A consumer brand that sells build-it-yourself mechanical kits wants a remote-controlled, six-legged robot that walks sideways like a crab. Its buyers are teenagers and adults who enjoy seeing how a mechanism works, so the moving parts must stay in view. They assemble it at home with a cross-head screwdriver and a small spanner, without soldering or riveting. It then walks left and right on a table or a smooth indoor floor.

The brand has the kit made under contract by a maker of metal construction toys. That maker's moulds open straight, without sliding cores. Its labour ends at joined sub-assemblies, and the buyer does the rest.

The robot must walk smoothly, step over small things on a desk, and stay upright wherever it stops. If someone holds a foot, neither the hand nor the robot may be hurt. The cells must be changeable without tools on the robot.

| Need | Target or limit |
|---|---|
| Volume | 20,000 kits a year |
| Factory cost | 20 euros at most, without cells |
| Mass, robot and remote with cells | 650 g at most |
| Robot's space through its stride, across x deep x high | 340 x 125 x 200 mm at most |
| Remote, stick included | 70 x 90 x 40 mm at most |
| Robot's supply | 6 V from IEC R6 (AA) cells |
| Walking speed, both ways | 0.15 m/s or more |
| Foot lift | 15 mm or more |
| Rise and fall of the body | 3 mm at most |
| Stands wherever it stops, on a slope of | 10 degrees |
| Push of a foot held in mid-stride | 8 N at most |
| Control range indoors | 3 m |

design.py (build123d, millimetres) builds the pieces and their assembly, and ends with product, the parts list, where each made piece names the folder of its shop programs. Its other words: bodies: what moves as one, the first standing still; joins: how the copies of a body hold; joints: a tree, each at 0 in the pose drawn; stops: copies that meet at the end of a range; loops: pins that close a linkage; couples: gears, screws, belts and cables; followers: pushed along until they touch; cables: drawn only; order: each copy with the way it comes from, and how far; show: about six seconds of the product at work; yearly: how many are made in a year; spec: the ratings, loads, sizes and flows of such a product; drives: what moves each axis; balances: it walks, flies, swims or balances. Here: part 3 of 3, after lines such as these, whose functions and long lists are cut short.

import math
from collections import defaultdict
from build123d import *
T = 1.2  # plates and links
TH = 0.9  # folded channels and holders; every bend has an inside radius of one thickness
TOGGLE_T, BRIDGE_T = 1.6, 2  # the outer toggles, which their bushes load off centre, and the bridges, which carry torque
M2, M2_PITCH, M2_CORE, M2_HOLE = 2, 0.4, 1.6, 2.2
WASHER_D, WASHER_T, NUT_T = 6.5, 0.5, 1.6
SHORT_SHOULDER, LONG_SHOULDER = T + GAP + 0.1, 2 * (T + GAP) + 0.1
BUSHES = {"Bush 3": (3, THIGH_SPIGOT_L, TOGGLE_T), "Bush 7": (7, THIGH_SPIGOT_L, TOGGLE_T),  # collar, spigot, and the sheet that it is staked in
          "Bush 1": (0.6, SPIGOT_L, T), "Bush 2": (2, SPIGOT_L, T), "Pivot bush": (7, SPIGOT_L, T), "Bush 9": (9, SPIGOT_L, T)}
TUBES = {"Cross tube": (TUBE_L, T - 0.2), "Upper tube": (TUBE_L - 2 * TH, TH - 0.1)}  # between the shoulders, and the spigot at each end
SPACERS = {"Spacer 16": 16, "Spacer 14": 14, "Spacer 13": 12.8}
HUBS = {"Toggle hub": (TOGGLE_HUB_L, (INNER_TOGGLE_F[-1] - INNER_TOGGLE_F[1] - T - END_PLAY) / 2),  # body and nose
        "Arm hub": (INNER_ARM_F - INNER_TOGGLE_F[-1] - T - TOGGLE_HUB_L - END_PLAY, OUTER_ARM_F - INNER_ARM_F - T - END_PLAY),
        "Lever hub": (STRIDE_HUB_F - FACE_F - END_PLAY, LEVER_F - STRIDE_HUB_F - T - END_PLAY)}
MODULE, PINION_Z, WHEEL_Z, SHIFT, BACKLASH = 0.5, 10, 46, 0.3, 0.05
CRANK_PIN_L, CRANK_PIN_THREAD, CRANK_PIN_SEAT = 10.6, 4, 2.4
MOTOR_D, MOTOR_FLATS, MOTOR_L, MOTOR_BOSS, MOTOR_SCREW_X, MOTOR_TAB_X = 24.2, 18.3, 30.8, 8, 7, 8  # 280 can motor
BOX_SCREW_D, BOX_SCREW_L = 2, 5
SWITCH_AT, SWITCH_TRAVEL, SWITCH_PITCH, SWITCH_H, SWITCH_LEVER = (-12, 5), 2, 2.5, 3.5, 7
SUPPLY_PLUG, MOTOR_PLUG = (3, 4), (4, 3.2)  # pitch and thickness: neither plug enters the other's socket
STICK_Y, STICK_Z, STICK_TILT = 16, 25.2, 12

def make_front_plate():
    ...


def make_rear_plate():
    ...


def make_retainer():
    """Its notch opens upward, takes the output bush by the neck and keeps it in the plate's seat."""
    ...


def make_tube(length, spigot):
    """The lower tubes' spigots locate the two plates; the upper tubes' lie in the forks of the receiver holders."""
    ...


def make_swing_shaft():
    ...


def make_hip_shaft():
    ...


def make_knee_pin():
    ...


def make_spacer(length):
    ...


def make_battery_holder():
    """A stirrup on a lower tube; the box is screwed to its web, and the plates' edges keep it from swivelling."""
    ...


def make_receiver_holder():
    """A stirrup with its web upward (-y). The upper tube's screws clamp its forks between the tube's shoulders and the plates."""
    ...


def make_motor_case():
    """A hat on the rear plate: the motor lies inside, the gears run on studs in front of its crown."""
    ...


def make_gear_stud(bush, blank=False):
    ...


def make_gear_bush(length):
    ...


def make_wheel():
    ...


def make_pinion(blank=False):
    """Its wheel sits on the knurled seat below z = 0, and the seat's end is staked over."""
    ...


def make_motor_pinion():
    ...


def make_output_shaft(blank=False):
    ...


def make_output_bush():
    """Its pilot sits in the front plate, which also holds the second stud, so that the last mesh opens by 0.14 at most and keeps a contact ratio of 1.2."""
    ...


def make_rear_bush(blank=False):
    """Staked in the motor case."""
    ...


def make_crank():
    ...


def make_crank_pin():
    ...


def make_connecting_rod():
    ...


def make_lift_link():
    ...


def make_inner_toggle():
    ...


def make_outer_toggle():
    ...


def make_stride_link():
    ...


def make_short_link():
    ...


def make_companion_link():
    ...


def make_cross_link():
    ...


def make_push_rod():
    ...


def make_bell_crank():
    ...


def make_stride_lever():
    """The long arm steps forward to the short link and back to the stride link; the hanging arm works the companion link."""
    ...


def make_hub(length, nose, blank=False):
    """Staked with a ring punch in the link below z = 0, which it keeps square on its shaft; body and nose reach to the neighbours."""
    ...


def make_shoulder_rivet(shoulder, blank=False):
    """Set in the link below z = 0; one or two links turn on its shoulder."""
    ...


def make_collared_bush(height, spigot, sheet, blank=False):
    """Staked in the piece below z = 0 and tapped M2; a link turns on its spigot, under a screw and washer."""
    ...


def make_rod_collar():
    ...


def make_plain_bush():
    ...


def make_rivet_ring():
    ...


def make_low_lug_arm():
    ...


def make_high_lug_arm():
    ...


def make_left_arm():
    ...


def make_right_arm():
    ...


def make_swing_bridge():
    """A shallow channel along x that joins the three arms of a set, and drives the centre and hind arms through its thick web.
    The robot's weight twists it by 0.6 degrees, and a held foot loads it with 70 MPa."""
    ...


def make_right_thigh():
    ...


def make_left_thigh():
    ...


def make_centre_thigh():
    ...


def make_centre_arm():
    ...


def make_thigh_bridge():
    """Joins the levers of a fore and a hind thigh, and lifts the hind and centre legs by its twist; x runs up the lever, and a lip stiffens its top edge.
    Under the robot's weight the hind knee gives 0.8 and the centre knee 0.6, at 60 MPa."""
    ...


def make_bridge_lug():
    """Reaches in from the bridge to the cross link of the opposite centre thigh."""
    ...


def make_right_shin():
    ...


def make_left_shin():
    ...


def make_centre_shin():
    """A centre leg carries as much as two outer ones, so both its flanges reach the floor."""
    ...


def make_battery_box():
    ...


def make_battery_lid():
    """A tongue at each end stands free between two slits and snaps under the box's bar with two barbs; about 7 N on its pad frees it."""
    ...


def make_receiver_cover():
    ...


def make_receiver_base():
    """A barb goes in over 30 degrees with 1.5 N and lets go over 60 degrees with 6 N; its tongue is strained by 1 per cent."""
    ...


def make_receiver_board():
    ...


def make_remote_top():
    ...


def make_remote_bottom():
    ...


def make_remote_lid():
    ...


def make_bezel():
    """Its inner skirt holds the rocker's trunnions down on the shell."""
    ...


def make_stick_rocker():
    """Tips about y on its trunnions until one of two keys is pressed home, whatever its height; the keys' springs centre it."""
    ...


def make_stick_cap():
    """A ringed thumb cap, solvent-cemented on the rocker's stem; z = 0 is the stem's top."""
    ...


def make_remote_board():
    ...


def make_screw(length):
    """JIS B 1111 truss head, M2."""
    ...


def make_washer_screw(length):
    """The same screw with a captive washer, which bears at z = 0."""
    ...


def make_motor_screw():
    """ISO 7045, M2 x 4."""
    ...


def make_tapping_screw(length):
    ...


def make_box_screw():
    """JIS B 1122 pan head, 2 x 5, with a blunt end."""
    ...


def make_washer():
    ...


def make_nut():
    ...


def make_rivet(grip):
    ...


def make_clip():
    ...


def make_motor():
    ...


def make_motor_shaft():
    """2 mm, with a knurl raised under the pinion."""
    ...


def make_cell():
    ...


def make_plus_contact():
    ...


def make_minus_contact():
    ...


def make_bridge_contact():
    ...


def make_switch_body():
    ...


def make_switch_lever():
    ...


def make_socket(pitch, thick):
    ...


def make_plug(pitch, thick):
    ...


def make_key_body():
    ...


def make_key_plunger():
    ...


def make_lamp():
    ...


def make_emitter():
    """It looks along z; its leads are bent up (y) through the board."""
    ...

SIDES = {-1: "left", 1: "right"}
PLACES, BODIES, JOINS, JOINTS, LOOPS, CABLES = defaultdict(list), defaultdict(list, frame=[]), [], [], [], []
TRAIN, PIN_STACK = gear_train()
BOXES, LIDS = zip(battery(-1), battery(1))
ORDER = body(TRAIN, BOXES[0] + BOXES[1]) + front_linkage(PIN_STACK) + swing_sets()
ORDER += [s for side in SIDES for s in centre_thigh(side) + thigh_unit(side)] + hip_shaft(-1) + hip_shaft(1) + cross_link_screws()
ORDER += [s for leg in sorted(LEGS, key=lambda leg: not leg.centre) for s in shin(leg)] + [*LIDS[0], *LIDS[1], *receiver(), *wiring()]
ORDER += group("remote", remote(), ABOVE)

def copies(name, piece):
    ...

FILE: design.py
if __name__ == "__main__":
    assembly = Compound(children=[
        *copies("Rear plate", make_rear_plate()),  # Rear plate
        *copies("Front plate", make_front_plate()),  # Front plate
        *copies("Retainer", make_retainer()),  # Retainer
        *copies("Cross tube", make_tube(*TUBES["Cross tube"])),  # Cross tube
        *copies("Upper tube", make_tube(*TUBES["Upper tube"])),  # Upper tube
        *copies("Swing shaft", make_swing_shaft()),  # Swing shaft
        *copies("Hip shaft", make_hip_shaft()),  # Hip shaft
        *copies("Knee pin", make_knee_pin()),  # Knee pin
        *copies("Spacer 16", make_spacer(SPACERS["Spacer 16"])),  # Spacer 16
        *copies("Spacer 14", make_spacer(SPACERS["Spacer 14"])),  # Spacer 14
        *copies("Spacer 13", make_spacer(SPACERS["Spacer 13"])),  # Spacer 13
        *copies("Battery holder", make_battery_holder()),  # Battery holder
        *copies("Receiver holder", make_receiver_holder()),  # Receiver holder
        *copies("Motor case", make_motor_case()),  # Motor case
        *copies("Gear stud 2", make_gear_stud(2)),  # Gear stud 2
        *copies("Gear stud 5", make_gear_stud(5)),  # Gear stud 5
        *copies("Gear bush 2", make_gear_bush(2)),  # Gear bush 2
        *copies("Gear bush 5", make_gear_bush(5)),  # Gear bush 5
        *copies("Gear bush 3", make_gear_bush(3)),  # Gear bush 3
        *copies("Wheel", make_wheel()),  # Wheel
        *copies("Pinion", make_pinion()),  # Pinion
        *copies("Motor pinion", make_motor_pinion()),  # Motor pinion
        *copies("Output shaft", make_output_shaft()),  # Output shaft
        *copies("Output bush", make_output_bush()),  # Output bush
        *copies("Rear bush", make_rear_bush()),  # Rear bush
        *copies("Crank", make_crank()),  # Crank
        *copies("Crank pin", make_crank_pin()),  # Crank pin
        *copies("Connecting rod", make_connecting_rod()),  # Connecting rod
        *copies("Bell crank", make_bell_crank()),  # Bell crank
        *copies("Lift link", make_lift_link()),  # Lift link
        *copies("Inner toggle", make_inner_toggle()),  # Inner toggle
        *copies("Outer toggle", make_outer_toggle()),  # Outer toggle
        *copies("Stride link", make_stride_link()),  # Stride link
        *copies("Stride lever", make_stride_lever()),  # Stride lever
        *copies("Lever hub", make_hub(*HUBS["Lever hub"])),  # Lever hub
        *copies("Toggle hub", make_hub(*HUBS["Toggle hub"])),  # Toggle hub
        *copies("Arm hub", make_hub(*HUBS["Arm hub"])),  # Arm hub
        *copies("Short link", make_short_link()),  # Short link
        *copies("Companion link", make_companion_link()),  # Companion link
        *copies("Cross link", make_cross_link()),  # Cross link
        *copies("Push rod", make_push_rod()),  # Push rod
        *copies("Short rivet", make_shoulder_rivet(SHORT_SHOULDER)),  # Short rivet
        *copies("Long rivet", make_shoulder_rivet(LONG_SHOULDER)),  # Long rivet
        *copies("Rivet ring", make_rivet_ring()),  # Rivet ring
        *copies("Bush 1", make_collared_bush(*BUSHES["Bush 1"])),  # Bush 1
        *copies("Bush 2", make_collared_bush(*BUSHES["Bush 2"])),  # Bush 2
        *copies("Bush 3", make_collared_bush(*BUSHES["Bush 3"])),  # Bush 3
        *copies("Bush 7", make_collared_bush(*BUSHES["Bush 7"])),  # Bush 7
        *copies("Bush 9", make_collared_bush(*BUSHES["Bush 9"])),  # Bush 9
        *copies("Pivot bush", make_collared_bush(*BUSHES["Pivot bush"])),  # Pivot bush
        *copies("Rod collar", make_rod_collar()),  # Rod collar
        *copies("Plain bush", make_plain_bush()),  # Plain bush
        *copies("Low lug arm", make_low_lug_arm()),  # Low lug arm
        *copies("High lug arm", make_high_lug_arm()),  # High lug arm
        *copies("Left arm", make_left_arm()),  # Left arm
        *copies("Right arm", make_right_arm()),  # Right arm
        *copies("Swing bridge", make_swing_bridge()),  # Swing bridge
        *copies("Right thigh", make_right_thigh()),  # Right thigh
        *copies("Left thigh", make_left_thigh()),  # Left thigh
        *copies("Centre thigh", make_centre_thigh()),  # Centre thigh
        *copies("Centre arm", make_centre_arm()),  # Centre arm
        *copies("Thigh bridge", make_thigh_bridge()),  # Thigh bridge
        *copies("Bridge lug", make_bridge_lug()),  # Bridge lug
        *copies("Right shin", make_right_shin()),  # Right shin
        *copies("Left shin", make_left_shin()),  # Left shin
        *copies("Centre shin", make_centre_shin()),  # Centre shin
        *copies("Battery box", make_battery_box()),  # Battery box
        *copies("Battery lid", make_battery_lid()),  # Battery lid
        *copies("Receiver base", make_receiver_base()),  # Receiver base
        *copies("Receiver cover", make_receiver_cover()),  # Receiver cover
        *copies("Receiver board", make_receiver_board()),  # Receiver board
        *copies("Remote bottom", make_remote_bottom()),  # Remote bottom
        *copies("Remote top", make_remote_top()),  # Remote top
        *copies("Remote lid", make_remote_lid()),  # Remote lid
        *copies("Remote board", make_remote_board()),  # Remote board
        *copies("Bezel", make_bezel()),  # Bezel
        *copies("Stick rocker", make_stick_rocker()),  # Stick rocker
        *copies("Stick cap", make_stick_cap()),  # Stick cap
        *copies("Screw 5", make_screw(5)),  # Screw 5
        *copies("Screw 8", make_screw(8)),  # Screw 8
        *copies("Washer screw 5", make_washer_screw(5)),  # Washer screw 5
        *copies("Washer screw 8", make_washer_screw(8)),  # Washer screw 8
        *copies("Washer screw 12", make_washer_screw(12)),  # Washer screw 12
        *copies("Motor screw", make_motor_screw()),  # Motor screw
        *copies("Box screw", make_box_screw()),  # Box screw
        *copies("Tapping screw 6.5", make_tapping_screw(6.5)),  # Tapping screw 6.5
        *copies("Tapping screw 9.5", make_tapping_screw(9.5)),  # Tapping screw 9.5
        *copies("Washer", make_washer()),  # Washer
        *copies("Nut", make_nut()),  # Nut
        *copies("Rivet 2.1", make_rivet(T + TH)),  # Rivet 2.1
        *copies("Rivet 2.9", make_rivet(BRIDGE_T + TH)),  # Rivet 2.9
        *copies("Rivet 3.2", make_rivet(BRIDGE_T + T)),  # Rivet 3.2
        *copies("Clip", make_clip()),  # Clip
        *copies("Motor", make_motor()),  # Motor
        *copies("Motor shaft", make_motor_shaft()),  # Motor shaft
        *copies("Cell", make_cell()),  # Cell
        *copies("Plus contact", make_plus_contact()),  # Plus contact
        *copies("Minus contact", make_minus_contact()),  # Minus contact
        *copies("Bridge contact", make_bridge_contact()),  # Bridge contact
        *copies("Switch body", make_switch_body()),  # Switch body
        *copies("Switch lever", make_switch_lever()),  # Switch lever
        *copies("Socket", make_socket(*SUPPLY_PLUG)),  # Socket
        *copies("Plug", make_plug(*SUPPLY_PLUG)),  # Plug
        *copies("Motor socket", make_socket(*MOTOR_PLUG)),  # Motor socket
        *copies("Motor plug", make_plug(*MOTOR_PLUG)),  # Motor plug
        *copies("Key body", make_key_body()),  # Key body
        *copies("Key plunger", make_key_plunger()),  # Key plunger
        *copies("Lamp", make_lamp()),  # Lamp
        *copies("Emitter", make_emitter()),  # Emitter
    ])


def made(material, finish, names, **words):
    return {name: {"folder": name.lower().replace(" ", "_"), "material": material, "finish": finish, **words} for name in names.split(", ")}


def bought(name, finish, material, grams, **words):
    return {"bought": name, "finish": finish, "material": material, "grams": grams, **words}


def thread(start, end, male=True, pitch=M2_PITCH):
    return {"male": male, "d": M2, "pitch": pitch, "from": start, "to": end}


MOTOR_NAME, SWITCH_NAME = "DC can motor 280, 6 V, 9500 rpm, knurled shaft, 2 x M2 in its face", "slide switch SPDT, 8.5 x 3.7, 2 mm travel, lever 7"
KEY_NAME = "long-travel tactile switch 6 x 6 x 5.1, sprung, 1.2 mm, 1.6 N, 50 mA"
STAGE = WHEEL_Z / PINION_Z
MOTOR_RPM, MOTOR_RATED, MOTOR_PEAK, EFFICIENCY = 7000, 0.002, 0.0028, 0.72  # N m: rated, at 0.47 A and this speed; peak, at the receiver's limit of 0.6 A

product = {
    "name": "Remote-controlled crab walking robot kit",
    "yearly": 20000,
    "pieces": {
        **made("aluminium 5052-H32", "aluminium",
               "Rear plate, Front plate, Retainer, Battery holder, Receiver holder, Motor case, Connecting rod, Bell crank, Lift link, Inner toggle, Outer toggle, Stride link, "
               "Short link, Companion link, Cross link, Push rod, Low lug arm, High lug arm, Left arm, Right arm, Right thigh, Left thigh, Centre thigh, "
               "Centre arm, Thigh bridge, Bridge lug, Right shin, Left shin, Centre shin"),
        **made("aluminium 6061-T6", "aluminium", "Cross tube, Upper tube, Spacer 16, Spacer 14, Spacer 13, Rivet ring"),
        **made("aluminium 6063-T6", "aluminium", "Swing bridge"),
        **made("free-cutting steel 11SMnPb30", "nickel", "Swing shaft, Hip shaft, Knee pin"),
        **made("steel DC01", "nickel", "Crank"),
        **made("structural steel S355", "nickel", "Wheel, Stride lever"),
        **made("cold-heading steel C10C", "nickel", "Crank pin", threads=[thread((0, 0, CRANK_PIN_THREAD - CRANK_PIN_L), (0, 0, -CRANK_PIN_L))]),
        **made("cold-heading steel C10C", "nickel", "Short rivet, Long rivet, Gear stud 2, Gear stud 5, Output shaft", set=True),
        **made("brass C260", "nickel", "Bush 1, Bush 2, Bush 3, Bush 7, Bush 9, Pivot bush, Lever hub, Toggle hub, Arm hub", set=True),
        **made("brass C260", "brass", "Pinion, Rear bush", set=True),
        **made("brass C360", "brass", "Motor pinion, Gear bush 2, Gear bush 3, Gear bush 5, Output bush"),
        **made("brass C360", "nickel", "Rod collar, Plain bush"),
        **made("ABS", "black plastic", "Battery box, Battery lid"),
        **made("ABS", "#8d8388 plastic", "Receiver base"),
        **made("ABS", "#6e5a64 clear plastic", "Receiver cover"),  # smoked, transparent ABS (MABS)
        **made("ABS", "white plastic", "Remote bottom, Remote top, Remote lid"),
        **made("ABS", "#d4d4d6 plastic", "Bezel"),
        **made("ABS", "#85888c plastic", "Stick rocker, Stick cap"),
        **made("FR4", "green plastic", "Receiver board, Remote board"),
        **{f"Screw {n}": bought(f"JIS B 1111 truss head screw M2x{n}, with locking patch", "nickel", "steel", round(0.09 + 0.02 * n, 2), threads=[thread((0, 0, 0), (0, 0, -n))]) for n in (5, 8)},
        **{f"Washer screw {n}": bought(f"truss head sems screw M2x{n}, captive washer 6.5 x 0.5, with locking patch", "nickel", "steel", round(0.2 + 0.02 * n, 2),
                                       threads=[thread((0, 0, 0), (0, 0, WASHER_T - n))]) for n in (5, 8, 12)},
        **{f"Tapping screw {n}": {"bought": f"TAPPING 2.2x{n}", "finish": "nickel"} for n in (6.5, 9.5)},
        "Box screw": bought("JIS B 1122 pan head tapping screw 2x5", "nickel", "steel", 0.16, threads=[thread((0, 0, 0), (0, 0, -BOX_SCREW_L), pitch=-0.6)]),
        **{f"Rivet {n}": {"bought": f"RIVET 2x{n}", "finish": "aluminium", "material": "aluminium"} for n in (2.1, 2.9, 3.2)},
        "Motor screw": {"bought": "ISO7045 M2x4", "finish": "nickel"},
        "Washer": bought("plain washer 2.2 x 6.5 x 0.5", "nickel", "steel", 0.11),
        "Nut": {"bought": "ISO4032 M2", "finish": "nickel"},  # the one on the crank pin is set with thread locker
        "Clip": {"bought": "DIN6799 1.5"},
        "Motor": bought(MOTOR_NAME, "zinc steel", "steel", 41.5, threads=[thread((x, 0, 0), (x, 0, -4), False) for x in (-MOTOR_SCREW_X, MOTOR_SCREW_X)]),
        "Motor shaft": bought(MOTOR_NAME, "steel", "steel", 0.3),
        "Cell": {"bought": "CELL AA", "grams": 23},  # alkaline
        "Plus contact": bought("AA battery contact, button", "nickel", "spring steel", 0.4),
        "Minus contact": bought("AA battery contact, conical spring 7 mm free", "nickel", "spring steel", 0.6, flexible=True),
        "Bridge contact": bought("AA battery contact, button and conical spring 7 mm free", "nickel", "spring steel", 1, flexible=True),
        "Switch body": bought(SWITCH_NAME, "steel", "steel", 0.24),
        "Switch lever": bought(SWITCH_NAME, "black plastic", "acetal (POM)", 0.04),
        "Socket": bought("wire-to-wire socket, 2 pole, 3 mm pitch, keyed, 3 A", "white plastic", "acetal (POM)", 0.35),
        "Plug": bought("wire-to-wire plug, 2 pole, 3 mm pitch, keyed, 3 A", "white plastic", "acetal (POM)", 0.3),
        "Motor socket": bought("wire-to-wire socket, flat, 2 pole, 4 mm pitch, keyed, 3 A", "white plastic", "acetal (POM)", 0.35),
        "Motor plug": bought("wire-to-wire plug, flat, 2 pole, 4 mm pitch, keyed, 3 A", "white plastic", "acetal (POM)", 0.3),
        "Key body": bought(KEY_NAME, "black plastic", "PA6", 0.15),
        "Key plunger": bought(KEY_NAME, "grey plastic", "PA6", 0.03),
        "Lamp": bought("red LED 3 mm, 2 V 20 mA", "red plastic", "epoxy", 0.15),
        "Emitter": bought("infrared LED 5 mm, 940 nm, 100 mA", "clear", "epoxy", 0.3),
    },
    "bodies": dict(BODIES),  # shafts, knee pins, spacers and loose bushes float in their holes, and count with what carries them
    "joins": JOINS,
    "joints": JOINTS,  # only the loops limit the hinges of the linkage, so they have no ranges or stops
    "loops": LOOPS,
    "couples": [
        {"follows": "second gear", "drive": "crank", "ratio": -STAGE, "between": ["Pinion-2", "Wheel-3"]},
        {"follows": "first gear", "drive": "second gear", "ratio": -STAGE, "between": ["Pinion-1", "Wheel-2"]},
        {"follows": "rotor", "drive": "first gear", "ratio": -STAGE, "between": ["Motor pinion-1", "Wheel-1"]},
    ],
    "stops": [{"joint": "stick", "at": way * STICK_TILT, "between": ["Stick rocker-1", f"Key plunger-{n}"]} for n, way in enumerate(SIDES, 1)],
    "followers": [{"joint": f"{name} key", "between": [f"Key plunger-{n}", "Stick rocker-1"], "toward": 1} for n, name in enumerate(SIDES.values(), 1)],
    "drives": [{"joint": "crank", "by": ["Motor-1", "Motor shaft-1"], "rated": round(MOTOR_RATED * STAGE**3 * EFFICIENCY, 2),
                "peak": round(MOTOR_PEAK * STAGE**3 * EFFICIENCY, 1), "speed": round(6 * MOTOR_RPM / STAGE**3)}],
    "balances": True,  # it lifts its feet to walk, but stands on a tripod at every angle of the crank, on a slope of up to 12 degrees
    # Rails: 6 V from four AA cells in series, 0.25 A walking, by the red and black leads to the receiver's resettable fuse (0.75 A) and switch;
    # 5 V, 5 mA, from the receiver's regulator for its infrared module and controller; 3 V, 60 mA, from two AA cells in the remote, behind a resettable fuse.
    # The motor hangs on the receiver's bridge of four FETs by the blue and yellow leads. Two comparators chop its current at a mean of 0.6 A (0.5 on worn cells),
    # so that a foot which is held in mid-stride pushes with 5 N. The controller lets the motor coast before it reverses, and stops it when the signal is lost.
    "cables": CABLES,
    "order": ORDER,
    "show": [
        {"move": {"power switch": SWITCH_TRAVEL, "remote": 130}, "seconds": 0.7},
        {"move": {"stick": STICK_TILT}, "seconds": 0.3},
        {"move": {"crank": 720}, "seconds": 2.5, "steady": True},
        {"move": {"stick": -STICK_TILT}, "seconds": 0.4},
        {"move": {"crank": 0}, "seconds": 2.5, "steady": True},
        {"move": {"stick": 0}, "seconds": 0.3},
    ],
    "spec": {"grams": 575, "volts": 6},  # the robot's supply; the mass is an estimate: 480 g for the robot and 95 g for the remote, with their cells
}
